Visit note: delivery operator, hill clinics and farms

They lose days when the roads wash out, and want an electric six-rotor cargo drone that lands, is unloaded by hand and flies home. They'd take 60 a year.

What they told me:

- Payload is 20 kg. The goods measure up to 500 x 280 x 250 mm, must stay dry, and are carried on by hand from the landing place. Unloading takes no tools.
- It must hover for 20 minutes with the full load. Their charging plan assumes about 9 kW in that hover, and their depots charge at 51.8 V nominal.
- Ready to fly without cargo, they want 44 kg.
- For gusts, it needs thrust of at least 1.8 times its loaded weight.
- Landing pads are 3.2 m across, rotors included. Between sites it rides in a van bay 1.4 m wide, 1.4 m long and 1.15 m high. One person readies it without tools.
- Batteries are changed in the field, also without tools.
- It works outdoors from -10 to 45 °C, and in rain. The ground has stubble and stones up to 80 mm high.
- Normal touch-down is up to 1 m/s. Now and then one will come in at 2 m/s. It has to survive that, and they accept an inspection afterwards.
- The pilot must be able to stop the motors even when the flight controller has hung.

Our side: the shop does light metalwork and plastics in small series. It can't laminate carbon fibre, and long parts don't fit its tumbler, so their edges need another answer.

---

**What the weight asks of six rotors**

Without carbon laminate I work in aluminium and filled nylon, and my mass tally comes to about 51 kg, not 44. I therefore size for 71 kg loaded: 697 N, or 116 N a rotor. The gust target asks 209 N a rotor. I take 260 N as the structural load on each motor mount.

Hover power sets the rotor size. Six discs of 914 mm sweep 3.94 m², so the ideal power is 697^1.5 / √(2 x 1.2 x 3.94) = 6.0 kW. A 9 kW draw then needs two thirds overall efficiency, which is realistic. Discs of 762 mm would need 7.2 kW ideal and nearly 11 kW drawn. With motors 975 mm from the centre, neighbouring discs clear each other by 61 mm and the span is 2,864 mm.

**Slow motors without gears**

A geared motor would be smaller but adds a wearing train, so each rotor is driven directly by a 110 x 20 mm outrunner. At 75% rotor efficiency, hover takes 1,330 W at 2,600 rpm, or 4.9 N m against 5.5 rated. The gust thrust takes 8.8 N m at about 3,490 rpm, against a peak of 11.

The 15 mm shaft runs in a 6002 bearing below, which takes the thrust, and a 6902 above. The bearing seats are turned in 6061 and the shaft is hardened stainless steel.

The blades are glass-filled nylon, moulded on an aluminium bush. At 3,700 rpm each pulls an estimated 3.9 kN. Over the eye's net section of (54 - 22) x 6 mm that is 20 MPa. At 720 blades a year, two moulds are justified.

**Arms that fold without reaching the floor**

The arms stand 795 mm above the ground. Folded down at the body's edge, 237 mm out, a pod would reach below the floor. Folding at 490 mm leaves it 236 mm up.

Each arm is 40 x 1.5 mm tube in 6061. At the root block's outer end, 260 N x 749 mm = 195 N m, and a section modulus of 1,683 mm³ gives 116 MPa nominal.

The hinge is a fork and tongue in 7075 on an 8 mm pin, 11 mm below the arm's axis, so thrust presses the joint's faces together. A side latch would leave its play in the joint. A threaded M45 x 3 sleeve bridges the joint instead, and wedges on a heel under the fork so that tightening closes it. Unlocked, the hinge is free: the arm must be lowered by hand, and I size the stops for one that is dropped. Each joint needs a catch that clears the sleeve, holds the arm just below level and opens only when the arm is lifted.

The power and signal leads pass above the pin through round-lipped liners. Two loose turns in the inner tube give the slack for folding.

**A hub that doesn't squeeze its tubes**

Each arm is bonded into a spool-shaped block between two 2.5 mm plates of 7075, 54 mm apart. About the block's centre, 205 N m over 56.5 mm puts 3.6 kN into each plate, one pushed and one pulled. Clamp halves would do the job too, but they would load a thin tube wall. The plates are laser cut, and their dowel holes reamed as a pair.

**Getting the load out from under the body**

A fixed box with a top lid fails: only 108 mm lies between the lid and the bracket above it, and the goods are 250 mm high. So the whole case slides out forwards on nylon strips and is carried on by two end handles. Two turning keepers and one ball-lock pin hold it.

Hung from the belly, 24 kg of case and goods would load the hub in every landing. Instead the case stands in a welded tray, whose two uprights hang on braces between the leg struts. The column under the body only steadies it. The tray's lowest point is 101 mm above the ground. In a 14 g landing, rails with 1.2 mm walls would reach 76 MPa beside their welds and have no margin. Walls of 1.6 mm raise the section modulus from 2,222 to 2,876 mm³, which brings the stress down to 59 MPa for 0.3 kg more.

The case is 1 mm 5052 sheet, riveted. Its corner posts and the tray's uprights are too long for the tumbler, so their edges are chamfered on the mill.

**Legs as springs**

At 2 m/s the landing energy is ½ x 71 x 2² = 142 J. Dampers would add mass and upkeep. I let 7075 skids, struts and cross beams bend instead, with a 1,060 mm track.

**Current, heat and a stop that works alone**

Two 14-cell packs of 30 Ah hold 3.1 kWh at 51.8 V. Each has its own plug, 180 A fuse and solid-state switch, so a fault in one leaves the other connected. Each arm has its own 60 A fuse on the board. Without it, a short in one arm could blow both packs' fuses and stop all six motors.

In hover a pack carries 87.5 A through 21 mΩ and makes 161 W. A 92 mm fan under the belly blows air past the boards and up through slots between the cells. A skirt under the roof seals on the packs' tops, so nearly all of the air has to pass the cells.

The pilot's stop opens the battery switches over either of two separate radio links, with no part played by the flight controller. Plain contacts would have to stand in series, so that a stuck one couldn't stop the motors in flight, and then one lost link would defeat the stop. Instead each link brings a coded command to its own decoder on the power board.

**Shaping for sixty a year**

Canopy and belly are formed ASA sheet, with draft on their walls. The case's guides and corner pieces, the vent cover and the air skirt are printed in PA12, which needs no tooling. Tubes are sawn and drilled. Most motor and hinge parts are turned and then milled, with bearing seats and threads masked from anodising where the fit needs it. Rubber boots and skid caps are pressed in simple moulds. Motor kits, bearings, controllers, batteries, switches, sensors, latches and hinges are bought.

**Building and servicing**

Motors and arms are built first, with their leads drawn through. The boards go on the lower plate, then the arms, then the upper plate. Belly, legs, hanger and tray follow, then batteries and canopy. The propellers go on once the spin directions are tested. Then the case slides in, and its pin and keepers are fitted.

For a battery change, four captive thumb screws free the canopy, and one blind-mate plug parts all its leads. Two straps and two plugs release the packs.

**Check against the brief**

- **20 kg payload:** load path sized; to be tested.
- **Goods size, dry:** size met: 500 x 280 x 250 mm goes into a 589 x 319 mm mouth and 292 mm clear height. The lid has a gasket, but the case's riveted seams still need sealant; rain to be tested.
- **20 minutes' hover:** missed at 45 °C, otherwise to be tested. 3.1 kWh at 9 kW gives 20.7 minutes with no reserve, and thin hot air will shorten it: at 1.11 kg/m³, to 20.7 x √(1.11 / 1.2) = 19.9. Larger packs are needed, sized with a reserve, for the highest landing place and for their own added weight. The present ones fill the canopy, so it must become taller.
- **About 9 kW:** to be tested. Heavier packs will raise it: at 74 kg loaded, to 9 x (74 / 71)^1.5 = 9.6 kW.
- **51.8 V:** met, with 14 cells x 3.7 V.
- **44 kg empty:** missed, at about 51 kg. This is the price of aluminium. Will the operator accept that, and more for larger packs?
- **1.8 times thrust:** to be tested. The motor torque suffices, and at the 3,700 rpm limit (3,700 / 2,600)² gives about 2.0. At 1.11 kg/m³ that falls to 1.87, which covers 71 x 1.87 / 1.8 = 74 kg loaded. With the larger packs and hill air it must be worked out again before the blade moulds are made.
- **3.2 m pad:** met, 2.86 m.
- **Van bay:** met, about 1.25 x 1.18 x 1.00 m with arms and blades folded, against 1.4 x 1.4 x 1.15 m. That leaves 0.15 m for the taller canopy. The folded arms hang free, and need a strap for the drive.
- **One person readies it:** missed until the joints have their catches, since without one each arm must be held up while its sleeve is screwed on.
- **No tools for folding, batteries or unloading:** met. The front arms must be unfolded before the case slides out, and nothing holds the case when it is half out. A catch on the tray must stop it before it tips, and be released by hand.
- **-10 to 45 °C:** to be tested. I estimate 57 to 58 °C in the packs after a hot flight, close to their 60 °C limit.
- **Rain on the aircraft:** to be tested. The shells are gasketed; the pods drain rather than seal.
- **80 mm stubble and stones:** met standing, 101 mm. That leaves 21 mm for the legs' flex in a hard landing, but springs that stop 2 m/s at 14 g give about 2² / (14 x 9.81) = 0.029 m. How far the tray itself sinks must be worked out, then tested; if it is more than 21 mm, the tray must be raised.
- **Landing at 1 m/s:** to be tested.
- **Landing at 2 m/s:** to be tested, once the legs' bending stress in taking the 142 J is worked out. The tray has a margin of 76 / 59 = 1.3 beside its welds, and hub and arms need inspection afterwards.
- **Independent stop:** provided, over either radio link alone, by a coded command that no stuck contact can give; to be tested.
- **60 a year:** the processes suit it; not costed.

Blade flutter is the other open risk. I estimate its onset at 4,500 rpm in warm, moist nylon, above the 3,700 rpm limit, and a whirl test must confirm it.

These changes are still missing from the model that follows, and all hold up its release:

- catches for the arms and the case
- larger packs and a taller canopy
- a strap for the folded arms, and sealant in the case's seams

design.py (build123d, millimetres) builds the pieces and their assembly, and ends with product, the parts list, where each made piece names the folder of its shop programs. Its other words: bodies: what moves as one, the first standing still; joins: how the copies of a body hold; joints: a tree, each at 0 in the pose drawn; stops: copies that meet at the end of a range; cables: drawn only; order: each copy with the way it comes from, and how far; show: about six seconds of the product at work; carries: the load of its use; yearly: how many are made in a year; spec: the ratings, loads, sizes and flows of such a product; drives: what moves each axis; tools: tool points with their payload; balances: it walks, flies, swims or balances; tolerances: datums, sizes and fits that matter, by piece. Part 1 of 5:

FILE: design.py
"""Cargo hexacopter: six folding arms with direct-drive rotors, a faceted body, skid legs and a case that slides out of its tray."""

import functools
import math

from build123d import *


# ---- Layout: the nose at -y, and arm 1 along +x
ARM_Z, MOTOR_R, FOLD_R = 795, 975, 490
ARMS = 6  # a regular hexagon of like arms; the nose lies between two of them and looks along the skids, as the case does
PROPELLER_ANGLES = (100, 104, 94, 128, 80, 120)  # to their own arms
CLEAR = {3: 3.4, 4: 4.5, 5: 5.5, 6: 6.6}
CORE = {3: 2.5, 4: 3.3, 5: 4.2, 6: 5}
PILOT = {2.9: 2.3, 3.5: 2.8}
MOULD_DRAFT, EDGE_BREAK = 1, 0.3  # the chamfer on cut edges that a hand meets, where a piece is too long to tumble
LEAD_IN, STOP_BORE, MOUNT_BORE = 0.8, 25, 34  # a tube socket's chamfer, and the bores inside the shoulders that stop a strut and an arm

# ---- Hub: two plates, and between them a root block bonded on to each arm
PLATE_T, PLATE_APOTHEM, UPPER_WINDOW, LOWER_WINDOW_D, LOWER_WINDOWS = 2.5, 220, (250, 210, 40), 112, (82, 144, 14, 10)
ROOT_R, ROOT_L, ROOT_W, ROOT_H, ROOT_BORE, LIP_D, WAIST_D, FLANGE_D, FLANGE_T = 188, 76, 50, 27, 40.2, 44, 45, 74, 13
ROOT_SCREWS, ROOT_THREAD, ROOT_DRILLED, ROOT_PIN, PIN_HOLE, LIGHTENING_D = (40, 37), 11, 12.5, (6, 8), 6.03, 24
POST_BAYS, POST_R, POST_PIN_Y, CANOPY_SCREW_Z, BELLY_SCREW_Z = (30, 150, 210, 330), 209, 5, 10, -19
STANDOFF_H, DAMPER_H, BOARD_HOLE_D = 10, 18, 3.2
VOLTS, RATED_AMPS, PEAK_THRUST = 51.8, 215, 260
BUS_APOTHEM, BUS_T, BUS_HOLES, BUS_PROP_R = 78, 2, (114, 66), 73
BUS_NOSE, BUS_NECK, BUS_HEAD = (22, 120), (30, 118), (65, 168, 213)  # half widths and stations of the board's nose, with the small fuses, and of its tail, with the main fuses, switches and sockets
NOSE_PROP_Y, HEAD_PROPS, BUS_TAP = -114, ((36.5, 182), (50, 160), (0, 203)), (13, -104)
TERMINAL_R, TERMINAL_Y, TERMINAL_SIZE, TERMINAL_PINS, LUG_T, LUG_L, LUG_RISE = 62, 8, (9, 7), 4, 1.5, 24, 1.5
PRESS_PITCH, PRESS_HOLE = 2.54, 1.475  # the press-fit pins of terminals and sockets
FUSE_AT, FUSE_CENTRES, FUSE_BODY, FUSE_TAG, FUSE_TERMINAL = (24, 182), 42, (17.7, 26), (12.7, 56, 0.8), (13, 9)  # BS 88 size LET, on two M6 terminals
ARM_FUSE_R, ARM_FUSE_SIZE, ARM_FUSE_POLES = 40, (28, 17, 16), 15  # inboard of each arm's plus terminal, under the controller's plate
MAIN_SWITCH_AT, MAIN_SWITCH_SIZE, MAIN_SWITCH_POLES = (17, 118), (22, 64, 30), 46
POWER_SIZE, POWER_T, POWER_Y, POWER_HOLES, POWER_CORNER = (120, 60), 1.6, -172, (76, 52), 16
POWER_SOCKETS = {"main inlet": (-8, 24), "second inlet": (8, 24), "left sensor": (-26, -24.5), "landing lamp": (-15, -24.5), "camera": (-6, -24.5), "terrain sensor": (5, -24.5),
                 "display": (15.5, -24.5), "right sensor": (26, -24.5), "left switch": (-51, -24.5), "right switch": (51, -24.5), "arming switch": (-54.5, -14), "motor cut": (-44.5, -14),
                 "controller": (-30, -14), "controller backup": (-14, -14), "status lamp": (40, -14)}
CONTROLLER_PLATE, CONTROLLER_SIZE = (126, 78, 1.5), (84, 52, 21)
RECEIVER_SIZE, RECEIVER_BAY, RECEIVER_R = (36, 50, 14), 210, 160
BATTERY_SIZE, BATTERY_GAP, CELLS, CELL_PITCH, AIR_SLOT = (138, 252, 90), 2, 14, 17.5, (116, 1.5)  # upright air slots between the cells
BAY_SIZE, BAY_T, BAY_FLANGE, BAY_SCREWS, BAY_EAR, PAD_T = (282, 256), 1, 24, (294, 214), (14, 24), 6
BAY_WINDOW, BAY_WALLS, GAP_STRIP, GAP_STRIP_Y = (114, 214, 6), (250, 176), (20, 76), 110  # a window under each pack; two foam strips keep an air way open between the packs
BAY_LINER = (15, 2)  # foam tape on the tray's walls
SKIRT_SIZE, SKIRT_T, SKIRT_FOOT, SKIRT_TAPE, SKIRT_WAY = (264, 226, 24), 3, (6, 3.5), (6, 4.4), 5  # the tape's thickness, free and fitted
STRAP_Y, STRAP_W, STRAP_T, BATTERY_LEAD, BATTERY_BOW = 3.5 * CELL_PITCH, 15, 1.5, 10.5, 43  # each strap lies on a cell, between two slots
INLET_X, INLET_Y, INLET_SIZE, INLET_POLES, INLET_PINS, PLUG_H, PLUG_GRIP = 52, 190, (44, 22, 26), 22, 6, 46, 0.04
DOCK_Y, DOCK_SIZE, DOCK_SCREWS, DOCK_FLANGE, DOCK_MOUTH, DOCK_HOOD, DRIVER_HOLE = -200, (44, 14), 54, (64, 14, 4), 10, 16, 8

# ---- Shells: rows of (apothem, height) for the twelve facets, and (forward, height) for the nose
SHELL_T, SHELL_EDGE_R, NOSE_EDGE_R, DRAFT = 2, 5, 4.5, 3.2
CANOPY_RIM, CANOPY_APOTHEM, CANOPY_SHOULDER, CANOPY_ROWS = -10, 237, 74, ((182, 130), (120, 153))
BELLY_RIM, BELLY_INSET, BELLY_SHOULDER, BELLY_ROWS = -2, 4.8, -40, ((196, -65),)
NOSE_Y, NOSE_HALF, NOSE_FRONT_HALF, NOSE_BROW, NOSE_CREST, CHIN = 288, 86, 56, 46, (168, 133), (-50, 266, -63)
BROW_FACET = (0.55, -0.47, 0.7)
NOTCH_HALF, LAP_GASKET, SEAL_WASHER_T = 23, (4, 7), 0.8
BARREL_D, BARREL_L, BARREL_HOLE, FACE_GROOVE = 12, 12, 12.5, (8.3, 1.15)  # the groove takes a 13 x 1.5 O-ring
CAMERA_Z, SENSOR_Z, CHEEK, TERRAIN_Y, LAMP_D, LAMP_HOLE, LANDING_LAMP = 16, 24, 21, -242, 8, 8.2, (-26, -34)
NOSE_PANEL, NOSE_SCREW_X = (96, 44, 2.5), 38
CHEEK_SCREW, FLANK_SCREW, BROW_SCREW, STATUS_AT = (28, 14), (-238, 16), (64, 60), (12, 15)  # the screws blank the holes that locate the canopy in its trimming jig
DISPLAY_UP, DISPLAY_SIZE = 62, (84, 32, 2.5)
ANTENNA_AT, SWITCH_AT, PUCK_R, PUCK_D, PUCK_Z, PUCK_SCREWS = (180, 100), (240, 98), 152, 84, 154, (160, 18)
VENT_D, VENT_H, VENT_SCREW_R, VENT_PITCH, VENT_HOLE_D, VENT_MESH_D, VENT_WASHER_T, VENT_GAP = 148, 14, 68, 25, 22, 126, 0.5, (31, 11)
VENT_SEAM = (124, 1.2, 0.6)  # diameter, width and depth of the line round its ribs
# A 92 mm fan under the belly draws through a mesh guard, and blows up past the boards and through the packs' slots
FAN_SIZE, FAN_SCREWS, FAN_HOLE_D, FAN_GUARD_T, FAN_LEAD_Y, FAN_GROMMET = (92, 92, 38), 82.5, 88, 3, -62, (3, 6, 9, 1.5)  # the grommet's bore, neck, flange and its thickness
GLAND_X = 165

TUBE_D, TUBE_WALL, SPIGOT_D, SPIGOT_BORE, LOCK_SCREW, LOCK_HOLE = 40, 1.5, 36.8, 32, 3, 3.1
ROOT_SCREW, ROOT_HOLE = 4, 4.1  # a screw in the root block clocks the arm and sets its reach while the bond cures
# Each lead's diameter, and its place beside and above the arm's axis; the power leads lie in braided sleeves
GROMMET_T, GROMMET_PROUD, GROMMET_GRIP, POWER_LEAD, SIGNAL_LEAD = 4, 1, 0.4, (7, 4.5, -10), (3, 0, 11)
ROOT_NECK, ROOT_STEPS = 10, ((67, 9), (60, 18), (54, 30), (48, 54))  # diameter and end of each step, from the shell
# The fold, measured along the arm from the joint's plane
KNUCKLE_D, KNUCKLE_R, PIN_DROP, PIN_D, SET_BACK, LAND_EDGE, TONGUE_HALF, EAR_IN, EAR_OUT = 48, 8, 11, 8, 9, -4, 7, 7.1, 15
WAY_D, WAY_RISE, WEB, LINER_BORE, LINER_FLANGE, LINER_PLAY, LINER_LIP = 18, 6.5, 18, 15.4, 1.5, 0.2, 1
LOCK_THREAD, LOCK_PITCH, RELIEF_D, RELIEF_FROM, THREAD_FROM, SEAL_D, SEAL_Z, SEAL_W = 45, 3, 40.8, 21, 26, 45, -16, 2.6
CONE_FROM, CONE_TO, CONE_D, FORK_FLANGE, FORK_SHOULDER, FORK_SCREW, FORK_END = -19, -25, 52, -28, -30, -72, -86
HEEL_HALF, HEEL_CLEAR, HEEL_RUN_OUT = 55, 0.2, 6  # the cone is left only on the underside, so many degrees each way; the rest of the fork stands clear of the sleeve
TONGUE_SHOULDER, TONGUE_SCREW, TONGUE_END = 49, 97, 104
SLEEVE_D, SLEEVE_FROM, SLEEVE_TO, SLEEVE_TRAVEL, FLUTES, FLUTE_TO, FLUTE_R, FLUTE_DEPTH = 60, -26, 50, 42, 12, 16, 6, 2
SLEEVE_GROOVE = (17.5, 19.5, 1)  # foot, head and depth of the line between its grip and its taper

# ---- Pod and motor, measured from the motor's axis and the arm's axis
POD_D, POD_BORE, POD_BOTTOM, POD_FLOOR, POD_SPIGOT, POD_SCREW_ANGLES = 126, 123, -37, -35, -27, (0, 120, 240)
COLLAR_D, COLLAR_X, BLOCK_X, TUBE_END_X, PLATFORM_X, MOUNT_HALF, PLATFORM_T, PLATFORM_HOLE = 47, -116, -66, -52, -46, 25, 6, 27
PINCH_XS, PINCH_Z, LUG_HALF, LUG_BOTTOM, SLIT_W, MOUNT_LOCK_X = (-104, -80), -32, 8, -38, 1.5, -108
COVER_LIP, COVER_LUG, COVER_RUN_OUT = 1.5, 11, 6  # the cover's spigot is thin but for a lug at each screw, so many degrees each way
POD_GROOVE = (-24, -21, 0.5)  # foot, head and depth of the line round the pod
ESC_SIZE, ESC_X, ESC_SCREW_Y, POD_LAMP_Z, DRAIN_R = (56, 78, 22), 3, 30, -14, 50
ESC_POWER, ESC_PHASES, ESC_HEADER, ESC_SHROUD = (20, 8), (24, 13, 2), (34, 14, 13), (9.5, 6)  # its sealed bullet sockets: the supply from one side, the phases from the other
DECK_Z, BASE_RIM_Z, BASE_TOP_Z, MOTOR_PCD, STATOR_Z, TOWER_Z, TOWER_D = 24, 30, 32, 50, 45, 69, 40
STATOR_PLAY, KEY_D, KEY_L, KEY_DEPTH, KEY_Z = 0.05, 3, 8, 5.5, 48  # the stator is bonded and keyed
# The lower outer ring is pressed to its shoulder with retaining compound. The upper one slides in on a wave spring, which sets the preload while its compound cures
SEAT_GRIP, SEAT_PLAY, PRELOAD_SPRING, TOWER_BORE, TOWER_RELIEF = 0.02, 0.02, (23.7, 27.6, 2), 24, 29
BASE_WINDOW = (29.5, 56.5, 5, 5.5)  # inner and outer radius, spoke, corner
BASE_RECESS, TOWER_WAIST = 3.5, (37, 34.5, 42.5)  # the spokes carry only the pod, and are thinned from below; the waist's diameter, foot and head
SHAFT_D, LOWER_BEARING, UPPER_BEARING, UPPER_BEARING_Z, END_WASHER_T = 15, (32, 9, 20.4), (28, 7, 19.2), 60, 3  # 6002 and 6902
STATOR_D, STATOR_H, BELL_D, BELL_BORE, BELL_Z, CAP_Z, CAP_RIM_Z, CAP_TOP_Z = 110, 20, 120, 116, 33.5, 72, 76, 86
CAP_WINDOW, CAP_RECESS, CAP_HUB_D, BOSS_D, BOSS_Z, PILOT_D, BOSS_HOLES = (23.5, 56, 6, 5.5), 8, 21, 46, 93, 20, (16, 10)  # the recess runs in under the boss, and two holes lighten it
HUB_SCREWS, HUB_T, HUB_GAP, HUB_BLOCK, TOP_PLATE_T, BLADE_PIVOT, PIVOT_D, PIVOT_HOLE = (16, 30), 12.5, 11.5, (29, 46), 4, 42, 8, 8.03
BOLT_SHOULDER, BOLT_THREAD, SPRING_SIZE, SPRING_RECESS, HUB_WINDOW = 20, 8, (8.2, 16), (16.3, 0.5), (24, 14, 22)  # the shoulder sits in both cheeks; a recess centres the DIN 2093 springs
BLADE_SPRING, BLADE_WASHER_T, NYLON_T, NYLON_D, ROOT_D, ROOT_T, BLADE_FOLD = 1.4, 1.2, 1.6, 25, 54, 6, 93
BLADE_ROWS = ((0, 26, -26, 0, 5.8), (15, 26, -26, 0, 5.8), (30, 26, -26, 0.5, 5.9), (41, 26.5, -28.5, 4, 6), (53, 27.5, -34, 10, 5.9), (72, 29.5, -45, 18, 5.6), (95, 31, -52, 21.5, 5.3),
              (130, 31, -49, 20, 5.3), (180, 28, -42, 16.5, 5.3), (240, 24, -35, 13, 5.1), (300, 20, -28, 10.5, 4.3), (350, 16, -21, 9, 3.3), (391, 11, -15, 8, 2.3), (415, 3, -10, 7.5, 1.8))
FOIL_FROM, FOIL_TO, CAMBER, NOSE_BIAS, BLUNT = 30, 95, 0.045, 1.45, 0.6  # the oval neck runs into an aerofoil that is thickest at a quarter of its chord; its trailing edge is blunt enough to fill
BUSH_D, BUSH_L, BUSH_BORE, BUSH_GROOVE = 22, 8.2, 8.03, (20, 2.5)  # moulded into the root

TRACK, SKID_Z, SKID_D, SKID_L, SKID_CAP, LEAN, STRUT_Y, STRUT_D, STRUT_FROM = 1060, 24, 35, 764, (48, 62, 54), 20.5, 95, 30, 20
TEE_TOP, TEE_PINCH, TEE_LUG, LOWER_BRACE_AT, BRACE_AT, BRACE_H, BRACE_BOSS, BRACE_WEB, BRACE_LUG = 112, 100, (25, 7), 132, 450, 36, 40, 10, (52, 7)
STRUT_SEAT, HOLLOW_TOP, TANG_BORE, TEE_HALF = 30.1, 4, (20, 60), 24.5
BEAM, BEAM_WALL, BEAM_Z, SPACER_R, SPACER_D, SPACER_NECK = 30, 2, 712, 190, 18, 12
BRACKET_W, SOCKET_D, SOCKET_END, SOCKET_TOP, STRUT_TOP, SOCKET_SCREW, TANG_FROM, TANG_L, TANG, TANG_BOLTS = 38, 37, -90, -30, -20, -66, 32, 50, 25.8, (44, 70)
SOCKET_GROOVE = (-50, 1.5, 0.5)  # foot, width and depth of the line round the socket

# ---- Tray, hanger and case
TRAY_X, TRAY_Y, TRAY_Z, RAIL, RAIL_WALL, THIN_WALL, BEARER_X, BEARER, UPRIGHT, VENT_DRILL = 324, 187, 150, (30, 45), 1.6, 1.2, 105, (20, 30), (20, 60), 4  # the rails' wall takes a 14 g landing at 59 MPa beside the welds; bearers and uprights have the thin one
BLOCK_WALL, BLOCK_LEG, BLOCK_SCREW, GUIDE_IN, GUIDE_H, KEEPER, KEEPER_Z, KEEPER_SPRING, KEEPER_SHOULDER = 7, 62, 42, 9, 26, (58, 18, 12), 12, 2.4, 16
GUIDE_LEAD, GUIDE_STEP, GUIDE_PLAY, SILL_CHAMFER, GLIDE_RAMP = (24, 9), 9, 1, 4, (4, 2)  # what leads the case in
RIVET_NUT = (6, 8)  # M4: its hole, and its length as set
UPRIGHT_COLLAR = (30, 116, 72, 46, 2.5)  # width, length at the foot and at the top, height, wall
HANGER_T, HANGER_Y, HANGER_FLANGE, HANGER_Z, HANGER_TOP_W, HANGER_FLOOR_W, HANGER_SCREW_X, HANGER_WINDOW = 2, 76, 110, 563, 200, 130, 80, (84, 50, 10)
HANGER_HOLE_D = 70  # in its floor, over the hollow column
COLUMN_D, COLUMN_H, COLUMN_PCD, NECK_D, NECK_H, STUD_D, STUD_H = 90, 50, 82, 44, 20, 28, 24
RADIO_SIZE, RADIO_FEET, AERIAL_AT, AERIAL_REACH, AERIAL_DROP = (104, 120, 44), (88, 100), (30, 27), 68, 56
CASE_X, CASE_Y, CASE_Z, CASE_T, RIM_Z, LID_FROM, LID_Z, LID_RETURN = 305, 170, 153, 1, 408.5, 412, 455, 12
CORNER_R, POST_T, POST_LEG, WALL_CUT, CAP_T, END_FLANGE, RIM = 16, 1.5, 34, 19, 3.3, 22, (12, 20)
GASKET_T, PANEL_LINE = 5, (162, 342, 0.6, 0.2)  # the line's foot, head, width and depth
CORNER_RIVET, FOOT_RIVET_Z, CAP_RIVET_Z, LID_RIVET, FLOOR_RIVETS, RIVET_HOLE = 26.5, 167, 399, (32, 433), (292, (-110, 0, 110)), 3.1
LATCH_X, LATCH_PIVOT, LATCH_RIVETS, CATCH_RIVETS, LEAF_T, HINGE_OUT, HINGE_RIVETS, LID_OPEN = 176, (-7, -58), (-46, -34), (6, 11), 1.8, 5.5, (16, 14), 182
HANDLE_Z, HANDLE_OUT, HANDLE_SIZE, HANDLE_D, HANDLE_RIVETS = 366, 7, (104, 50), 8, (30, (11, -11, -33))  # a flat drop handle on each end, behind the uprights
SHOE_SIZE, SHOE_BLOCK, SHOE_BOLTS, HANGER_PIN_Z, HANGER_PIN_D, HANGER_PIN_L, STUD_PLAY = (320, 124, 16), (78, 96, 35), (196, 52), 480, 8, 80, 3

# ---- Sizes that follow
SIN_LEAN, COS_LEAN, TAN_DRAFT = math.sin(math.radians(LEAN)), math.cos(math.radians(LEAN)), math.tan(math.radians(DRAFT))
TAN_MOULD = math.tan(math.radians(MOULD_DRAFT))
PLATE_Z = ROOT_H + PLATE_T
BUS_Z = STANDOFF_H - PLATE_Z
TERMINAL_Z = BUS_Z + BUS_T + TERMINAL_SIZE[1]
PLUG_Z = BUS_Z + BUS_T + INLET_SIZE[2]
CONTROLLER_Z = BUS_Z + BUS_T + DAMPER_H
BATTERY_Z, LINER_Z = PLATE_Z + BAY_T + PAD_T, PLATE_Z + BAY_FLANGE - BAY_LINER[0] / 2
BATTERY_TOP, BATTERY_X = BATTERY_Z + BATTERY_SIZE[2], (BATTERY_SIZE[0] + BATTERY_GAP) / 2
SKIRT_Z, FAN_Z = BATTERY_TOP + SKIRT_TAPE[1], BELLY_ROWS[-1][1] - FAN_SIZE[2]
DOCK_TOP = ROOT_H + DOCK_MOUTH + DOCK_HOOD
STRAP_X = BAY_SIZE[0] / 2 + BAY_T + STRAP_T / 2
ROOF_Z, FLOOR_Z, LAP_Z = CANOPY_ROWS[-1][1], BELLY_ROWS[-1][1], (CANOPY_RIM + BELLY_RIM) / 2
INNER_TUBE_FROM, ROOT_FROM = ROOT_R - ROOT_L / 2, CANOPY_APOTHEM + 0.5
INNER_TUBE_L = FOLD_R + FORK_SHOULDER - INNER_TUBE_FROM
OUTER_TUBE_L = MOTOR_R + TUBE_END_X - FOLD_R - TONGUE_SHOULDER
SPRING_Z = BOSS_Z + HUB_T - SPRING_RECESS[1]
BLADE_Z = SPRING_Z + BLADE_SPRING + BLADE_WASHER_T + BUSH_L / 2
TOP_PLATE_Z = BOSS_Z + HUB_T + HUB_GAP
SEAT_DEPTH = BOLT_SHOULDER - TOP_PLATE_T - HUB_GAP
BRACKET_AT = (BEAM_Z - SKID_Z) / COS_LEAN
STRUT_L = BRACKET_AT + STRUT_TOP - STRUT_FROM
BRACKET_X = TRACK / 2 - BRACKET_AT * SIN_LEAN
BEAM_L, BEARER_L, FLOOR_X = 2 * (BRACKET_X - TANG_FROM), 2 * (TRAY_Y - RAIL[0]), CASE_X - 2
SPACER_X = math.sqrt(SPACER_R**2 - STRUT_Y**2)
UPRIGHT_X = TRAY_X + UPRIGHT[0] / 2
LUG_PIN = (TRACK / 2 - BRACE_AT * SIN_LEAN - UPRIGHT_X) / COS_LEAN
UPRIGHT_PIN_Z = SKID_Z + BRACE_AT * COS_LEAN - LUG_PIN * SIN_LEAN - (TRAY_Z - RAIL[1])
UPRIGHT_L = round(UPRIGHT_PIN_Z + 12)
WALL_TOP, SEAM_Z, SKIN = RIM_Z - POST_T, (RIM_Z + LID_FROM) / 2, POST_T + CAP_T
LOW, HIGH = (Align.CENTER, Align.CENTER, Align.MIN), (Align.CENTER, Align.CENTER, Align.MAX)
FLIP, ALONG = Rot(180, 0, 0), Rot(0, 90, 0)


def facing(point, way):
    """A place whose z axis points along way: a screw's head stands on that side."""
    return Plane(point, z_dir=way).location


def both_sides(point, way):
    return [facing((x * point.X, point.Y, point.Z), (x * way.X, way.Y, way.Z)) for x in (-1, 1)]


def radial(angle, r, z):
    return Rot(0, 0, angle) * Pos(r, 0, z) * ALONG


def four(width, depth, z=0):
    return [Pos(x * width / 2, y * depth / 2, z) for x in (-1, 1) for y in (-1, 1)]


def ring(count, r, z=0, start=0):
    return [Rot(0, 0, start + 360 * k / count) * Pos(r, 0, z) for k in range(count)]


def each(frames, places):
    return [frame * place for frame in frames for place in places]


def raised(places, z):
    return each(places, [Pos(0, 0, z)])


def behind(places, thickness):
    """On the far side of a wall, looking away from it."""
    return each(places, [Pos(0, 0, -thickness) * FLIP])


def skirt(z, belly=False):
    """The apothem of a shell's outer face at that height."""
    return CANOPY_APOTHEM - BELLY_INSET - (BELLY_RIM - z) * TAN_DRAFT if belly else CANOPY_APOTHEM - (z - CANOPY_RIM) * TAN_DRAFT


def nose_facets(belly=False):
    """The front, right cheek and right flank of the nose, as planes on the rim whose y axes point up."""
    inset, rim, lean = (BELLY_INSET, BELLY_RIM, -TAN_DRAFT) if belly else (0, CANOPY_RIM, TAN_DRAFT)
    facets = []
    for x, y, turn in ((0, -NOSE_Y, 0), (NOSE_FRONT_HALF, -NOSE_Y, 45), (NOSE_HALF, 0, 90)):
        c, s = math.cos(math.radians(turn)), math.sin(math.radians(turn))
        facets.append(Plane((x - inset * s, y + inset * c, rim), x_dir=(c, s, 0), z_dir=(s, -c, lean)))
    return facets


# ---- Hole patterns, in the frame of the piece that carries them
ROOT_BLOCKS = [radial(360 * k / ARMS, ROOT_R, 0) for k in range(ARMS)]
ROOT_FACES = [facing((x * ROOT_H, 0, 0), (x, 0, 0)) for x in (-1, 1)]
ROOT_TAPS = [facing((x * ROOT_H, y * ROOT_SCREWS[1] / 2, z * ROOT_SCREWS[0] / 2), (x, 0, 0)) for x in (-1, 1) for y in (-1, 1) for z in (-1, 1)]
ROOT_PIN_HOLES = each([Pos(0, 0, ROOT_SCREWS[0] / 2)], ROOT_FACES)
ROOT_LOCK = facing((0, ROOT_W / 2, -ROOT_SCREWS[0] / 2), (0, 1, 0))
PLATE_SCREWS, PLATE_PINS = each(ring(ARMS, ROOT_R), four(*ROOT_SCREWS)), ring(ARMS, ROOT_R + ROOT_SCREWS[0] / 2)
POSTS = [Rot(0, 0, angle) for angle in POST_BAYS]
POST_TOP, POST_FOOT = Pos(POST_R, POST_PIN_Y, 0), Pos(POST_R, -POST_PIN_Y, 0)
CANOPY_SCREW = Pos(skirt(CANOPY_SCREW_Z), 0, CANOPY_SCREW_Z) * Rot(0, 90 - DRAFT, 0)
BELLY_SCREW = Pos(skirt(BELLY_SCREW_Z, True), 0, BELLY_SCREW_Z) * Rot(0, 90 + DRAFT, 0)
SPACERS = four(2 * SPACER_X, 2 * STRUT_Y)
GLANDS = [Pos(x, 0, FLOOR_Z) * FLIP for x in (-GLAND_X, GLAND_X)]
BUS_STANDOFFS, POWER_STANDOFFS = four(*BUS_HOLES), each([Pos(0, POWER_Y, 0)], four(*POWER_HOLES))
BUS_SCREWS = ring(ARMS, BUS_PROP_R) + [Pos(0, NOSE_PROP_Y, 0)] + [Pos(side, y, 0) for x, y in HEAD_PROPS for side in sorted({-x, x})]  # beside the sockets and the terminals
STANDOFFS = BUS_STANDOFFS + BUS_SCREWS + POWER_STANDOFFS
TERMINALS = each(ring(ARMS, TERMINAL_R), [Pos(0, y, 0) for y in (TERMINAL_Y, -TERMINAL_Y)])  # plus, then minus
ARM_FUSES, ARM_FUSE_ENDS = each(ring(ARMS, ARM_FUSE_R), [Pos(0, TERMINAL_Y, 0)]), [Pos(x * ARM_FUSE_POLES / 2, 0, 0) for x in (1, -1)]
INLETS, FUSES, MAIN_SWITCHES = ([Pos(side * x, y, 0) * Rot(0, 0, 90) for side in (-1, 1)] for x, y in ((INLET_X, INLET_Y), FUSE_AT, MAIN_SWITCH_AT))
POLES, FUSE_ENDS, SWITCH_POLES = ([Pos(x * pitch / 2, 0, 0) for x in (1, -1)] for pitch in (INLET_POLES, FUSE_CENTRES, MAIN_SWITCH_POLES))  # the rear one first
DOCK = Pos(0, DOCK_Y, 0)
DOCK_HOLES = ring(2, DOCK_SCREWS / 2)
SOCKET_HOLES = each([DOCK], DOCK_HOLES)
FRONT, RIGHT_CHEEK, RIGHT_FLANK = nose_facets()
BROW = Vector(0, -NOSE_Y + (NOSE_BROW - CANOPY_RIM) * TAN_DRAFT, NOSE_BROW)
BROW_RISE = (Vector(0, -NOSE_CREST[0], NOSE_CREST[1]) - BROW).normalized()
DISPLAY = Plane(BROW + BROW_RISE * DISPLAY_UP, x_dir=(1, 0, 0), z_dir=Vector(1, 0, 0).cross(BROW_RISE)).location
CAMERA = FRONT.location * Pos(0, CAMERA_Z - CANOPY_RIM, 0)
NOSE_SCREWS = [CAMERA * Pos(x, 0, 0) for x in (-NOSE_SCREW_X, NOSE_SCREW_X)]
BROW_PLANE = Plane(BROW + Vector(NOSE_FRONT_HALF - 4, 0, 0), z_dir=BROW_FACET)
SENSORS = both_sides(RIGHT_CHEEK.from_local_coords((CHEEK, SENSOR_Z - CANOPY_RIM, 0)), RIGHT_CHEEK.z_dir)
TRIM_SCREWS = (both_sides(RIGHT_CHEEK.from_local_coords((*CHEEK_SCREW, 0)), RIGHT_CHEEK.z_dir) + both_sides(RIGHT_FLANK.from_local_coords((*FLANK_SCREW, 0)), RIGHT_FLANK.z_dir)
               + both_sides(Axis((BROW_SCREW[0], 0, BROW_SCREW[1]), (0, 1, 0)).intersect(BROW_PLANE), BROW_PLANE.z_dir))
STATUS_LAMP = RIGHT_CHEEK.location * Pos(*STATUS_AT, 0)
CHIN_LAMP = nose_facets(True)[0].location * Pos(*LANDING_LAMP, 0)
TERRAIN = Pos(0, TERRAIN_Y, CHIN[2]) * FLIP
ANTENNA, SWITCH = (Rot(0, 0, angle) * Pos(r, 0, ROOF_Z) for angle, r in (ANTENNA_AT, SWITCH_AT))
VENT_SCREWS = ring(3, VENT_SCREW_R, ROOF_Z, 90)
VENT_HOLES = [Pos(0, 0, ROOF_Z)] + ring(6, VENT_PITCH, ROOF_Z) + ring(6, 2 * VENT_PITCH, ROOF_Z) + ring(6, math.sqrt(3) * VENT_PITCH, ROOF_Z, 30)
FAN_HOLES = four(FAN_SCREWS, FAN_SCREWS, FLOOR_Z)
FAN_LEAD_HOLE, SKIRT_HALVES = Pos(0, FAN_LEAD_Y, FLOOR_Z), ring(2, 0)
SKIRT_WAYS = [facing((x, -SKIRT_SIZE[1] / 2, z), (0, 1, 0)) for x, z in ((-38, 138), (-13, 142), (11, 142))] + [facing((SKIRT_SIZE[0] / 2, -18, 138), (1, 0, 0))]  # for the roof's leads
CROWN_SLOPE = math.atan2(CANOPY_ROWS[1][1] - CANOPY_ROWS[0][1], CANOPY_ROWS[0][0] - CANOPY_ROWS[1][0])
CROWN = Pos(PUCK_SCREWS[0], 0, ROOF_Z - (PUCK_SCREWS[0] - CANOPY_ROWS[1][0]) * math.tan(CROWN_SLOPE)) * Rot(0, math.degrees(CROWN_SLOPE), 0)
PUCK_HOLES = [CROWN * Pos(0, y * PUCK_SCREWS[1], 0) for y in (-1, 1)]
FORK_LOCK, TONGUE_LOCK = radial(180, TUBE_D / 2, FORK_SCREW), radial(180, TUBE_D / 2, TONGUE_SCREW)
INNER_TUBE_HOLES = (([radial(180, TUBE_D / 2, FOLD_R + FORK_SCREW - INNER_TUBE_FROM)], LOCK_HOLE), ([radial(90, TUBE_D / 2, (ROOT_L - ROOT_SCREWS[0]) / 2)], ROOT_HOLE))
OUTER_TUBE_HOLES = (([radial(180, TUBE_D / 2, z) for z in (TONGUE_SCREW - TONGUE_SHOULDER, OUTER_TUBE_L + MOUNT_LOCK_X - TUBE_END_X)], LOCK_HOLE),)
PINCH_SCREWS = [facing((x, LUG_HALF, PINCH_Z), (0, 1, 0)) for x in PINCH_XS]
MOUNT_LOCK = Pos(MOUNT_LOCK_X, 0, COLLAR_D / 2)
MOTOR_HOLES = ring(4, MOTOR_PCD / 2, 0, 45)
POD_UPPER_SCREWS = [radial(angle, POD_D / 2, (DECK_Z + BASE_RIM_Z) / 2) for angle in POD_SCREW_ANGLES]
POD_LOWER_SCREWS = [radial(angle, POD_D / 2, (POD_FLOOR + POD_SPIGOT) / 2) for angle in POD_SCREW_ANGLES]
POD_LAMP = radial(0, POD_D / 2, POD_LAMP_Z)
ESC_HOLES = [Pos(ESC_X, y, 0) for y in (-ESC_SCREW_Y, ESC_SCREW_Y)]
DRAINS = [Pos(x, 0, 0) for x in (-DRAIN_R, DRAIN_R)]
STATOR_KEY = radial(30, TOWER_D / 2, KEY_Z)
PIVOTS = ring(2, BLADE_PIVOT)
STRUT_HOLES = [radial(0, STRUT_D / 2, s - STRUT_FROM) for s in (BRACE_AT, BRACKET_AT + SOCKET_SCREW)]
STRUT_PAIR, LUG_SPAN = [Pos(0, y, 0) for y in (-STRUT_Y, STRUT_Y)], UPRIGHT[1] + 2 * BRACE_LUG[1] + 0.4
BRACE_LOCK, BRACKET_LOCK, LUG_HOLE = radial(0, BRACE_BOSS / 2, 0), radial(0, SOCKET_D / 2, SOCKET_SCREW), facing((-LUG_PIN, LUG_SPAN / 2, 0), (0, 1, 0))
SKID_HOLES = [facing((-SKID_D / 2, y, 0), (-1, 0, 0)) for y in (-STRUT_Y, STRUT_Y)]
TANG_HOLES, TANG_END = [Rot(0, LEAN, 0) * Pos(-x, 0, 0) for x in TANG_BOLTS], Rot(0, LEAN, 0) * facing((-TANG_FROM - TANG_L, 0, 0), (-1, 0, 0))
BEAM_BOLTS = [facing((side * (BRACKET_X - x), BEAM / 2, 0), (0, 1, 0)) for side in (-1, 1) for x in TANG_BOLTS]
BEAM_HOLES = ((ring(2, SPACER_X, BEAM / 2), SPACER_NECK + 0.5), (each([FLIP], ring(2, SPACER_X, BEAM / 2)), CLEAR[6]), (each([FLIP], ring(2, HANGER_SCREW_X, BEAM / 2)), RIVET_NUT[0]))
BEARER_VENT, UPRIGHT_HOLE = FLIP * Pos(0, 0, BEARER[1] / 2), facing((0, UPRIGHT[1] / 2, UPRIGHT_PIN_Z), (0, 1, 0))
COLUMN_HOLES = ring(4, COLUMN_PCD / 2, 0, 45)
HANGER_FLOOR_HOLES = COLUMN_HOLES + four(*RADIO_FEET)
AERIALS = [Plane((x * RADIO_SIZE[0] / 2, *AERIAL_AT), x_dir=(0, 0, -1), z_dir=(x, 0, 0)).location for x in (-1, 1)]
CASE_CORNERS = [Pos(x * CASE_X, y * CASE_Y, 0) * Rot(0, 0, 90 * k) for k, (x, y) in enumerate(((1, 1), (-1, 1), (-1, -1), (1, -1)))]
TRAY_CORNERS = [Pos(x * TRAY_X, y * TRAY_Y, TRAY_Z) * Rot(0, 0, 90 * k) for k, (x, y) in enumerate(((1, 1), (-1, 1), (-1, -1), (1, -1)))]
LATCHES = [Pos(x, -CASE_Y, SEAM_Z) for x in (-LATCH_X, LATCH_X)]
HINGES = [Pos(x, CASE_Y + POST_T + HINGE_OUT, SEAM_Z) for x in (-LATCH_X, LATCH_X)]
HANDLES = each(ring(2, 0), [Pos(CASE_X, 0, HANDLE_Z)])


def corner_pair(back, z, out):
    """Two places on the outer faces of a corner."""
    return [facing((out, -back, z), (1, 0, 0)), facing((-back, out, z), (0, 1, 0))]


FOOT_HOLES, CAP_HOLES, LID_CORNER_HOLES = corner_pair(CORNER_RIVET, FOOT_RIVET_Z, SKIN), corner_pair(CORNER_RIVET, CAP_RIVET_Z, SKIN), corner_pair(*LID_RIVET, SKIN)
BLOCK_HOLES = corner_pair(BLOCK_SCREW, -RAIL[1] / 2, BLOCK_WALL)
LATCH_HOLES = [facing((0, -LEAF_T, z), (0, -1, 0)) for z in LATCH_RIVETS]
CATCH_HOLES = [facing((x * CATCH_RIVETS[0], -POST_T - LEAF_T, CATCH_RIVETS[1]), (0, -1, 0)) for x in (-1, 1)]
FIXED_LEAF_HOLES, LID_LEAF_HOLES = ([facing((x * HINGE_RIVETS[0], LEAF_T - HINGE_OUT, z * HINGE_RIVETS[1]), (0, 1, 0)) for x in (-1, 1)] for z in (-1, 1))
HANDLE_HOLES = [facing((LEAF_T, y * HANDLE_RIVETS[0], z), (1, 0, 0)) for y in (-1, 1) for z in HANDLE_RIVETS[1]]
FLOOR_HOLES = [Pos(x * FLOOR_RIVETS[0], y, CASE_Z) * FLIP for x in (-1, 1) for y in FLOOR_RIVETS[1]]


# ---- Shared features


def turned(*corners):
    """The half section of a round piece, from corners (radius, height) or (radius, height, chamfer)."""
    with BuildSketch() as section:
        Polygon(*[corner[:2] for corner in corners], align=None)
        for r, z, *size in corners:
            if size:
                chamfer(section.vertices().sort_by_distance((r, z, 0))[0], size[0])
    return Plane.XZ * section.sketch


def strip(plane, points, thickness):
    """The section of a bent sheet along its middle line, with an inside radius of one thickness."""
    with BuildSketch() as section:
        with BuildLine():
            FilletPolyline(*points, radius=1.5 * thickness)
        trace(line_width=thickness)
    return plane * section.sketch


def holes(places, d, depth=None):
    with Locations(*places):
        Hole(d / 2, depth)


def rounded(sketch, radius, *points):
    fillet([sketch.vertices().sort_by_distance((x, y, 0))[0] for x, y in points], radius)


def spoked(inner, outer, spoke, corner):
    """Six windows between spokes, the first on the x axis."""
    with BuildSketch() as windows:
        Circle(outer)
        Circle(inner, mode=Mode.SUBTRACT)
        with PolarLocations(0, 3, 30, 180):
            Rectangle(3 * outer, spoke, mode=Mode.SUBTRACT)
        fillet(windows.vertices(), corner)
    return windows.sketch


def corner_plan(grow, leg):
    """The plan of a case corner, grown outward from the walls."""
    with BuildSketch() as plan:
        Polygon((-leg, -leg), (grow, -leg), (grow, grow), (-leg, grow), align=None)
        rounded(plan, CORNER_R + grow, (grow, grow))
    return plan.sketch


def box_section(width, height, wall):
    with BuildSketch() as section:
        RectangleRounded(width, height, wall)
        Rectangle(width - 2 * wall, height - 2 * wall, mode=Mode.SUBTRACT)
    return section.sketch


def tube(d, length, patterns):
    with BuildPart() as part:
        with BuildSketch():
            Circle(d / 2)
            Circle(d / 2 - TUBE_WALL, mode=Mode.SUBTRACT)
        extrude(amount=length)
        for places, hole_d in patterns:
            holes(places, hole_d, 5)
    return part.part


# ---- Hub


def hub_plate(windows):
    """What both plates have. Their dowel holes are reamed as a pair."""
    with BuildPart() as part:
        with BuildSketch() as outline:
            RegularPolygon(PLATE_APOTHEM, 12, major_radius=False, rotation=15)
            fillet(outline.vertices(), 20)
            add(windows, mode=Mode.SUBTRACT)
        extrude(amount=PLATE_T)
        holes(PLATE_SCREWS, CLEAR[6])
        holes(PLATE_PINS, PIN_HOLE)
        holes(ring(ARMS, ROOT_R - 4), LIGHTENING_D)
    return part.part


def make_lower_plate():
    with BuildSketch() as windows:
        Circle(LOWER_WINDOW_D / 2)
        add(spoked(*LOWER_WINDOWS))
    with BuildPart() as part:
        add(hub_plate(windows.sketch))
        holes(SPACERS, 8.7)  # for M6 clinch nuts
        holes(STANDOFFS, 4.2)  # for M3 clinch standoffs
        holes(each(POSTS, [POST_FOOT]), 4)
    return part.part


def make_upper_plate():
    with BuildSketch() as windows:
        RectangleRounded(*UPPER_WINDOW)
        with Locations(*four(2 * STRAP_X, 2 * STRAP_Y)):
            SlotOverall(STRAP_W + 1, 4, rotation=90)
        with Locations(*INLETS):
            RectangleRounded(INLET_SIZE[0] + 2, INLET_SIZE[1] + 2, 3)
        with Locations(DOCK):
            RectangleRounded(DOCK_SIZE[0] + 1, DOCK_SIZE[1] + 1, 1)
    with BuildPart() as part:
        add(hub_plate(windows.sketch))
        holes(four(*BAY_SCREWS), 5.4)  # for M4 clinch nuts
        holes(SOCKET_HOLES, CLEAR[3])
        holes(POWER_STANDOFFS, DRIVER_HOLE)  # the power board's screws are reached through these
        holes(each(POSTS, [POST_TOP]), 4)
    return part.part


def root_section():
    end, outer, inner = ROOT_L / 2, (ROOT_SCREWS[0] + FLANGE_T) / 2, (ROOT_SCREWS[0] - FLANGE_T) / 2
    half = [(WAIST_D / 2, inner), (FLANGE_D / 2, inner), (FLANGE_D / 2, outer), (LIP_D / 2, outer), (LIP_D / 2, end, 0.5), (ROOT_BORE / 2, end, 0.5)]
    return turned(*half, *[(r, -z, *edge) for r, z, *edge in half[::-1]])


def root_outline():
    with BuildSketch() as outline:
        RectangleRounded(2 * ROOT_H, ROOT_W, 2)
    return outline.sketch


def make_root_block():
    """A spool along z, bonded to the tube over its whole length: its two flanges pass the arm's moment to the plates as a couple, and its thin lips ease the tube's way out."""
    with BuildPart() as part:
        revolve(root_section())
        extrude(root_outline(), ROOT_L, both=True, mode=Mode.INTERSECT)
        holes(ROOT_TAPS, CORE[6], ROOT_DRILLED)
        holes(ROOT_TAPS, 6, ROOT_THREAD)
        holes(ROOT_PIN_HOLES, ROOT_PIN[0], ROOT_H)
        holes([ROOT_LOCK], ROOT_SCREW, ROOT_W / 2)
    return part.part


def make_shell_post():
    seats = [screw * Pos(0, 0, -SHELL_T) for screw in (CANOPY_SCREW, BELLY_SCREW)]
    with BuildPart() as part:
        with BuildSketch(Pos(POST_R, 0, 0)):
            RectangleRounded(14, 22, 4)
        extrude(amount=ROOT_H, both=True)
        with Locations(*seats):
            Cylinder(6, 20, align=HIGH)
        holes(seats, 5, 9)
        holes([POST_TOP * Pos(0, 0, ROOT_H), POST_FOOT * Pos(0, 0, -ROOT_H)], PILOT[3.5], 12)
    return part.part


def bus_outline():
    """Twelve sides round the arms' terminals, with a nose and a tail that run out between the arms."""
    (nose, nose_to), (neck, neck_to), (head, head_from, head_to), r = BUS_NOSE, BUS_NECK, BUS_HEAD, BUS_APOTHEM / math.cos(math.pi / 12)
    root = lambda half: (BUS_APOTHEM - half / 2) / math.cos(math.pi / 6)
    right = [(nose, -nose_to), (nose, -root(nose))] + [(r * math.cos(math.radians(a)), r * math.sin(math.radians(a))) for a in range(-45, 46, 30)]
    right += [(neck, root(neck)), (neck, neck_to), (head, head_from), (head, head_to)]
    return right + [(-x, y) for x, y in right[::-1]]


def pin_field(places, count):
    """A square field of press-fit pins at each place."""
    return each(places, GridLocations(PRESS_PITCH, PRESS_PITCH, count, count).local_locations)


def make_distribution_board():
    pins = pin_field(TERMINALS + each(ARM_FUSES, ARM_FUSE_ENDS), TERMINAL_PINS) + pin_field(each(FUSES, FUSE_ENDS), TERMINAL_PINS + 1) + pin_field(each(INLETS, POLES) + each(MAIN_SWITCHES, SWITCH_POLES), INLET_PINS)
    with BuildPart() as part:
        with BuildSketch():
            Polygon(*bus_outline(), align=None)
        extrude(amount=BUS_T)
        holes(BUS_STANDOFFS + BUS_SCREWS, BOARD_HOLE_D)
        holes(pins, PRESS_HOLE)
    return part.part


def power_outline():
    """Its rear corners are cut off, clear of the root blocks."""
    x, y = POWER_SIZE[0] / 2, POWER_SIZE[1] / 2
    right = [(x, -y), (x, y - POWER_CORNER), (x - POWER_CORNER, y)]
    return right + [(-x, y) for x, y in right[::-1]]


def make_power_board():
    with BuildPart() as part:
        with BuildSketch():
            Polygon(*power_outline(), align=None)
        extrude(amount=POWER_T)
        holes(four(*POWER_HOLES), BOARD_HOLE_D)
    return part.part


def make_controller_plate():
    with BuildPart() as part:
        with BuildSketch():
            RectangleRounded(*CONTROLLER_PLATE[:2], 6)
            with Locations((-53, 0), (53, 0)):
                SlotOverall(36, 10, rotation=90, mode=Mode.SUBTRACT)
        extrude(amount=CONTROLLER_PLATE[2])
        holes(four(*BUS_HOLES), CLEAR[3])
    return part.part


def bay_windows():
    """Tray and pad are open under the packs' air slots."""
    with BuildSketch() as windows:
        with GridLocations(2 * BATTERY_X, 0, 2, 1):
            RectangleRounded(*BAY_WINDOW)
    return windows.sketch


def bay_floor():
    """The tray's flat: four ears carry its screws, well outside the packs."""
    with BuildSketch() as floor:
        Rectangle(BAY_SIZE[0] - 2 * BAY_T, BAY_SIZE[1] - 2 * BAY_T)
        with GridLocations(0, BAY_SCREWS[1], 1, 2):
            RectangleRounded(BAY_SCREWS[0] + BAY_EAR[0], BAY_EAR[1], 4)
    return floor.sketch

def make_battery_tray():
    x, y, low = BAY_SIZE[0] / 2 + BAY_T / 2, BAY_SIZE[1] / 2 + BAY_T / 2, BAY_T / 2
    with BuildPart() as part:
        extrude(bay_floor(), BAY_T)
        extrude(strip(Plane.XZ, [(-x, BAY_FLANGE), (-x, low), (x, low), (x, BAY_FLANGE)], BAY_T), BAY_WALLS[1] / 2, both=True)
        extrude(strip(Plane.YZ, [(-y, BAY_FLANGE), (-y, low), (y, low), (y, BAY_FLANGE)], BAY_T), BAY_WALLS[0] / 2, both=True)
        extrude(bay_windows(), BAY_T, mode=Mode.SUBTRACT)
        holes(four(*BAY_SCREWS), CLEAR[4])
    return part.part


def make_battery_pad():
    """Nothing stands up from the tray beneath it."""
    windows = bay_windows()
    with BuildPart() as part:
        with BuildSketch():
            Rectangle(BAY_SIZE[0] - 3, BAY_SIZE[1] - 3)
            add(windows, mode=Mode.SUBTRACT)
        extrude(amount=PAD_T)
    return part.part


# ---- Shells


@functools.cache
def hull(belly, inset):
    """The solid form of the canopy or the belly, less inset all round; it runs 30 past the rim."""
    rim, shoulder, rows, up = (BELLY_RIM, BELLY_SHOULDER, BELLY_ROWS, -1) if belly else (CANOPY_RIM, CANOPY_SHOULDER, CANOPY_ROWS, 1)
    past = rim - 30 * up
    rows = [(skirt(past, belly), past), (skirt(shoulder, belly), shoulder), *rows]
    with BuildPart() as drum:
        with BuildSketch(Plane.XZ):
            Polygon(*rows, *[(-a, z) for a, z in rows[::-1]], align=None)
            offset(amount=-inset, kind=Kind.INTERSECTION)
        slab = extrude(amount=NOSE_Y, both=True)
        for k in range(1, 6):
            add(Rot(0, 0, 30 * k) * slab, mode=Mode.INTERSECT)
        fillet([e for e in drum.edges() if up * (e.center().Z - rim) > -20], SHELL_EDGE_R - inset)
    front, cheek, flank = nose_facets(belly)
    reach = lambda z: front.origin.Y + up * (z - rim) * TAN_DRAFT
    side = [(reach(CHIN[0]), CHIN[0]), (-CHIN[1], CHIN[2]), (-100, CHIN[2])] if belly else [(BROW.Y, BROW.Z), (-NOSE_CREST[0], NOSE_CREST[1]), (-100, NOSE_CREST[1])]
    cuts = [cheek, flank] if belly else [cheek, flank, BROW_PLANE]
    with BuildPart() as nose:
        with BuildSketch(Plane.YZ):
            Polygon((-100, past), (reach(past), past), *side, align=None)
            offset(amount=-inset, kind=Kind.INTERSECTION)
        extrude(amount=NOSE_HALF + 20, both=True)
        for cut in cuts:
            for x in (1, -1):
                split(bisect_by=Plane((x * cut.origin.X, cut.origin.Y, cut.origin.Z), z_dir=(x * cut.z_dir.X, cut.z_dir.Y, cut.z_dir.Z)).offset(-inset), keep=Keep.BOTTOM)
        fillet([e for e in nose.edges() if up * (e.center().Z - rim) > -20 and e.center().Y < -110], NOSE_EDGE_R - inset)
    return drum.part + nose.part


def arm_notches():
    with Locations(*ring(ARMS, CANOPY_APOTHEM - 4)):
        Box(24, 2 * NOTCH_HALF, 2 * NOTCH_HALF, mode=Mode.SUBTRACT)


CANOPY_HOLES = (([CAMERA, *SENSORS, ANTENNA, SWITCH, DISPLAY, CROWN], BARREL_HOLE), (each(POSTS, [CANOPY_SCREW]) + TRIM_SCREWS, CLEAR[4]), ([*NOSE_SCREWS, *VENT_SCREWS, *PUCK_HOLES], CLEAR[3]),
                (VENT_HOLES, VENT_HOLE_D), ([STATUS_LAMP], LAMP_HOLE))
BELLY_HOLES = (([TERRAIN, *GLANDS], BARREL_HOLE), (each(POSTS, [BELLY_SCREW]), CLEAR[4]), ([CHIN_LAMP], LAMP_HOLE), (behind(ring(3, 120, FLOOR_Z, 90), 0), 5), (behind(SPACERS, -FLOOR_Z), SPACER_D + 1.5),
               (behind(FAN_HOLES, 0), CLEAR[4]), (behind([FAN_LEAD_HOLE], 0), FAN_GROMMET[1]))


def make_canopy():
    with BuildPart() as part:
        add(hull(False, 0))
        add(hull(False, SHELL_T), mode=Mode.SUBTRACT)
        split(bisect_by=Plane.XY.offset(CANOPY_RIM))
        arm_notches()
        for places, d in CANOPY_HOLES:
            holes(places, d, 5)
    return part.part


def make_belly():
    with BuildPart() as part:
        add(hull(True, 0))
        add(hull(True, SHELL_T), mode=Mode.SUBTRACT)
        split(bisect_by=Plane.XY.offset(BELLY_RIM), keep=Keep.BOTTOM)
        arm_notches()
        for places, d in BELLY_HOLES:
            holes(places, d, 9)
        holes([Pos(0, 0, FLOOR_Z) * FLIP], FAN_HOLE_D, 9)
    return part.part


def lap_plan(grow, nose):
    """The belly's outline in the lap of the shells, grown outward; the bay lies along x."""
    apothem = skirt(LAP_Z, True) + grow
    inset = CANOPY_APOTHEM - apothem
    front, flank, half = NOSE_Y - inset, NOSE_HALF - inset, NOSE_FRONT_HALF - inset * math.tan(math.pi / 8)
    with BuildSketch() as drum:
        RegularPolygon(apothem, 12, major_radius=False, rotation=15)
        fillet(drum.vertices(), SHELL_EDGE_R + grow)
    with BuildSketch() as snout:
        Polygon((0, -flank), (front - flank + half, -flank), (front, -half), (front, half), (front - flank + half, flank), (0, flank), align=None)
        fillet(snout.vertices(), NOSE_EDGE_R + grow)
    return drum.sketch + snout.sketch if nose else drum.sketch


def lap_gasket(nose):
    """Foam tape in the lap of the shells, from one root socket to the next"""
    thickness, height = LAP_GASKET
    half_bay = math.pi / ARMS - math.asin(NOTCH_HALF / skirt(LAP_Z, True))
    band = lap_plan(thickness, nose) - lap_plan(0, nose)
    with BuildPart() as part:
        with BuildSketch():
            add(band)
            Polygon((0, 0), *[(NOSE_Y, y * NOSE_Y * math.tan(half_bay)) for y in (-1, 1)], align=None, mode=Mode.INTERSECT)
        extrude(amount=height)
    return part.part


def make_shell_gasket():
    return lap_gasket(False)


def make_nose_gasket():
    return lap_gasket(True)


def make_nose_panel():
    width, height, thickness = NOSE_PANEL
    with BuildPart() as part:
        with BuildSketch():
            RectangleRounded(width, height, 4)
        extrude(amount=thickness)
        chamfer(part.faces().sort_by(Axis.Z)[-1].edges(), 1)
        holes([Pos()], BARREL_HOLE)
        holes([Pos(x, 0, 0) for x in (-NOSE_SCREW_X, NOSE_SCREW_X)], CLEAR[3])
    return part.part


def make_vent_cover():
    """A hood over the battery vents: air leaves through the gaps in its rim."""
    r = VENT_D / 2
    with BuildPart() as part:
        revolve(turned((0, VENT_H - 2), (r - 6, VENT_H - 2), (r - 2.5, 0), (r, 0), (r - 4.5, VENT_H), (0, VENT_H)))
        with PolarLocations(r - 2, 12, 15):
            Box(14, *VENT_GAP, align=LOW, mode=Mode.SUBTRACT)
        with Locations(*ring(3, VENT_SCREW_R, 0, 90)):
            Cylinder(4, VENT_WASHER_T, align=LOW, mode=Mode.SUBTRACT)
        with Locations(*ring(3, VENT_SCREW_R, VENT_WASHER_T, 90)):
            Cylinder(3.8, VENT_H - 1 - VENT_WASHER_T, align=LOW)
        with BuildSketch(Plane.XY.offset(VENT_H)):
            Circle(14)
            with PolarLocations(38, 12, 30):
                SlotOverall(36, 5)
        extrude(amount=1.5)
        with BuildSketch(Plane.XY.offset(VENT_H)):
            Circle(VENT_SEAM[0] / 2)
            Circle(VENT_SEAM[0] / 2 - VENT_SEAM[1], mode=Mode.SUBTRACT)
        extrude(amount=-VENT_SEAM[2], mode=Mode.SUBTRACT)
        holes(ring(3, VENT_SCREW_R, 0, 90), PILOT[2.9], 9)
    return part.part


def skirt_band(width):
    length, depth, corner = SKIRT_SIZE
    with BuildSketch() as band:
        RectangleRounded(length + width, depth + width, corner + width / 2)
        RectangleRounded(length - width, depth - width, corner - width / 2, mode=Mode.SUBTRACT)
    return band.sketch


def make_air_skirt(side):
    """A quarter of the skirt, toward +y or -y. Bonded under the roof, the skirt seals on the packs' tops, so that the fan's air can leave only through their slots"""
    with BuildPart() as part:
        extrude(Pos(0, 0, SKIRT_Z) * skirt_band(SKIRT_T), ROOF_Z - SKIRT_Z)
        extrude(Pos(0, 0, SKIRT_Z) * skirt_band(SKIRT_FOOT[0]), SKIRT_FOOT[1])
        add(hull(False, SHELL_T), mode=Mode.INTERSECT)
        holes(raised(each(SKIRT_HALVES, SKIRT_WAYS), SKIRT_FOOT[0]), SKIRT_WAY, 2 * SKIRT_FOOT[0])
        split(bisect_by=Plane.YZ)
        split(bisect_by=Plane(z_dir=(0, side, 0), origin=(0, 0, 0)))
    return part.part


def make_skirt_tape():
    with BuildPart() as part:
        extrude(skirt_band(SKIRT_FOOT[0]), -SKIRT_TAPE[0])
        with Locations(*[(0, y, -SKIRT_TAPE[0]) for y in (-STRAP_Y, STRAP_Y)]):
            Box(2 * STRAP_X, STRAP_W, STRAP_T, align=LOW, mode=Mode.SUBTRACT)
    return part.part


def make_puck_base():
    """Its underside is the canopy's own form."""
    with BuildPart() as part:
        with Locations((PUCK_R, 0, PUCK_Z)):
            Cone(PUCK_D / 2 - 9, PUCK_D / 2 - 3, 34, align=HIGH)
        add(hull(False, 0), mode=Mode.SUBTRACT)
        holes([CROWN], BARREL_HOLE, 30)
        holes(PUCK_HOLES, PILOT[2.9], 9)
    return part.part


def make_dock_hanger():
    """Bonded under the brow, it carries the plug that joins all the canopy's leads to the hub"""
    with BuildPart() as part:
        with BuildSketch(DOCK * Pos(0, 0, DOCK_TOP)):
            RectangleRounded(*DOCK_FLANGE[:2], 3)
        extrude(amount=ROOF_Z - DOCK_TOP)
        add(hull(False, SHELL_T), mode=Mode.INTERSECT)
        with BuildSketch(Plane.XZ.offset(-DOCK_Y)):
            with Locations((0, DOCK_TOP)):
                RectangleRounded(DOCK_SIZE[0] + 2, 88, 12)
        extrude(amount=DOCK_FLANGE[1], both=True, mode=Mode.SUBTRACT)
        holes(each([DOCK * Pos(0, 0, DOCK_TOP) * FLIP], DOCK_HOLES), PILOT[2.9], 9)
    return part.part


# ---- Arms


def root_socket_sections():
    """The stepped collar's outside, and its bore, which grips the tube at the outer end."""
    outside, start, end = [(0, 0)], 0, ROOT_STEPS[-1][1]
    for d, to in ROOT_STEPS:
        outside += [(d / 2, start), (d / 2 - (to - start) * TAN_MOULD, to, 1.2)]
        start = to
    grip = TUBE_D / 2 - 0.3
    return turned(*outside, (0, end)), turned((0, -ROOT_NECK), (grip + (end + ROOT_NECK) * TAN_MOULD, -ROOT_NECK), (grip, end), (0, end))


def root_neck():
    with BuildPart() as part:
        with BuildSketch():
            RectangleRounded(2 * NOTCH_HALF, 2 * NOTCH_HALF, 2)
        extrude(amount=-ROOT_NECK, taper=MOULD_DRAFT)
    return part.part


def make_root_socket():
    """A rubber boot along z: its square neck fills the notch in the shells, and it seals on the tube."""
    outside, bore = root_socket_sections()
    with BuildPart() as part:
        revolve(outside)
        add(root_neck())
        revolve(bore, mode=Mode.SUBTRACT)
    return part.part


def make_inner_tube():
    return tube(TUBE_D, INNER_TUBE_L, INNER_TUBE_HOLES)


def make_tube_grommet():
    """Shuts the inner tube's end against water, and grips the leads so that the fold does not pull on their plugs"""
    with BuildPart() as part:
        Cylinder((TUBE_D + GROMMET_GRIP) / 2 - TUBE_WALL, GROMMET_T, align=LOW)
        for d, beside, above in (POWER_LEAD, SIGNAL_LEAD):
            holes([Pos(-above, y, 0) for y in {-beside, beside}], d)
    return part.part


def make_outer_tube():
    return tube(TUBE_D, OUTER_TUBE_L, OUTER_TUBE_HOLES)


def knuckle(side, ears):
    """Mills the nose of a fold fitting whose body lies on that side of z = 0; +x is down. The bevel is the stop at 90 degrees, sized for an arm that is let fall."""
    r, tip = KNUCKLE_D / 2, -side * KNUCKLE_R
    with BuildPart() as waste:
        with BuildSketch(Plane.XZ):
            Polygon((-r - 1, tip), (-r - 1, 0), (LAND_EDGE, 0), (LAND_EDGE, side * SET_BACK), (PIN_DROP + SET_BACK, side * SET_BACK), (r + 1, side * (r + 1 - PIN_DROP)), (r + 1, tip), align=None)
        extrude(amount=r + 1, both=True)
        for y0, y1 in ears:
            with BuildSketch(Plane.XZ.offset(-y1)):
                with Locations((PIN_DROP, side * SET_BACK / 2)):
                    SlotCenterToCenter(SET_BACK, 2 * KNUCKLE_R, rotation=90)
                with Locations((PIN_DROP, side * (SET_BACK + KNUCKLE_R))):
                    Rectangle(2 * KNUCKLE_R, 2 * KNUCKLE_R, mode=Mode.SUBTRACT)
            extrude(amount=y1 - y0, mode=Mode.SUBTRACT)
    add(waste.part, mode=Mode.SUBTRACT)
    holes([Pos(-WAY_RISE, 0, 0)], WAY_D, 2 * WEB)


def fork_section():
    r, bore, spigot, near, far = KNUCKLE_D / 2, SPIGOT_BORE / 2, SPIGOT_D / 2, SEAL_Z + SEAL_W / 2, SEAL_Z - SEAL_W / 2
    return turned((0, KNUCKLE_R), (0, -WEB), (bore, -WEB), (bore, FORK_END, 0.5), (spigot, FORK_END, 1), (spigot, FORK_SHOULDER), (28, FORK_SHOULDER, 0.5), (28, FORK_FLANGE, 0.5),
                  (CONE_D / 2, FORK_FLANGE), (CONE_D / 2, CONE_TO), (r, CONE_FROM), (r, far), (SEAL_D / 2, far), (SEAL_D / 2, near), (r, near), (r, KNUCKLE_R))
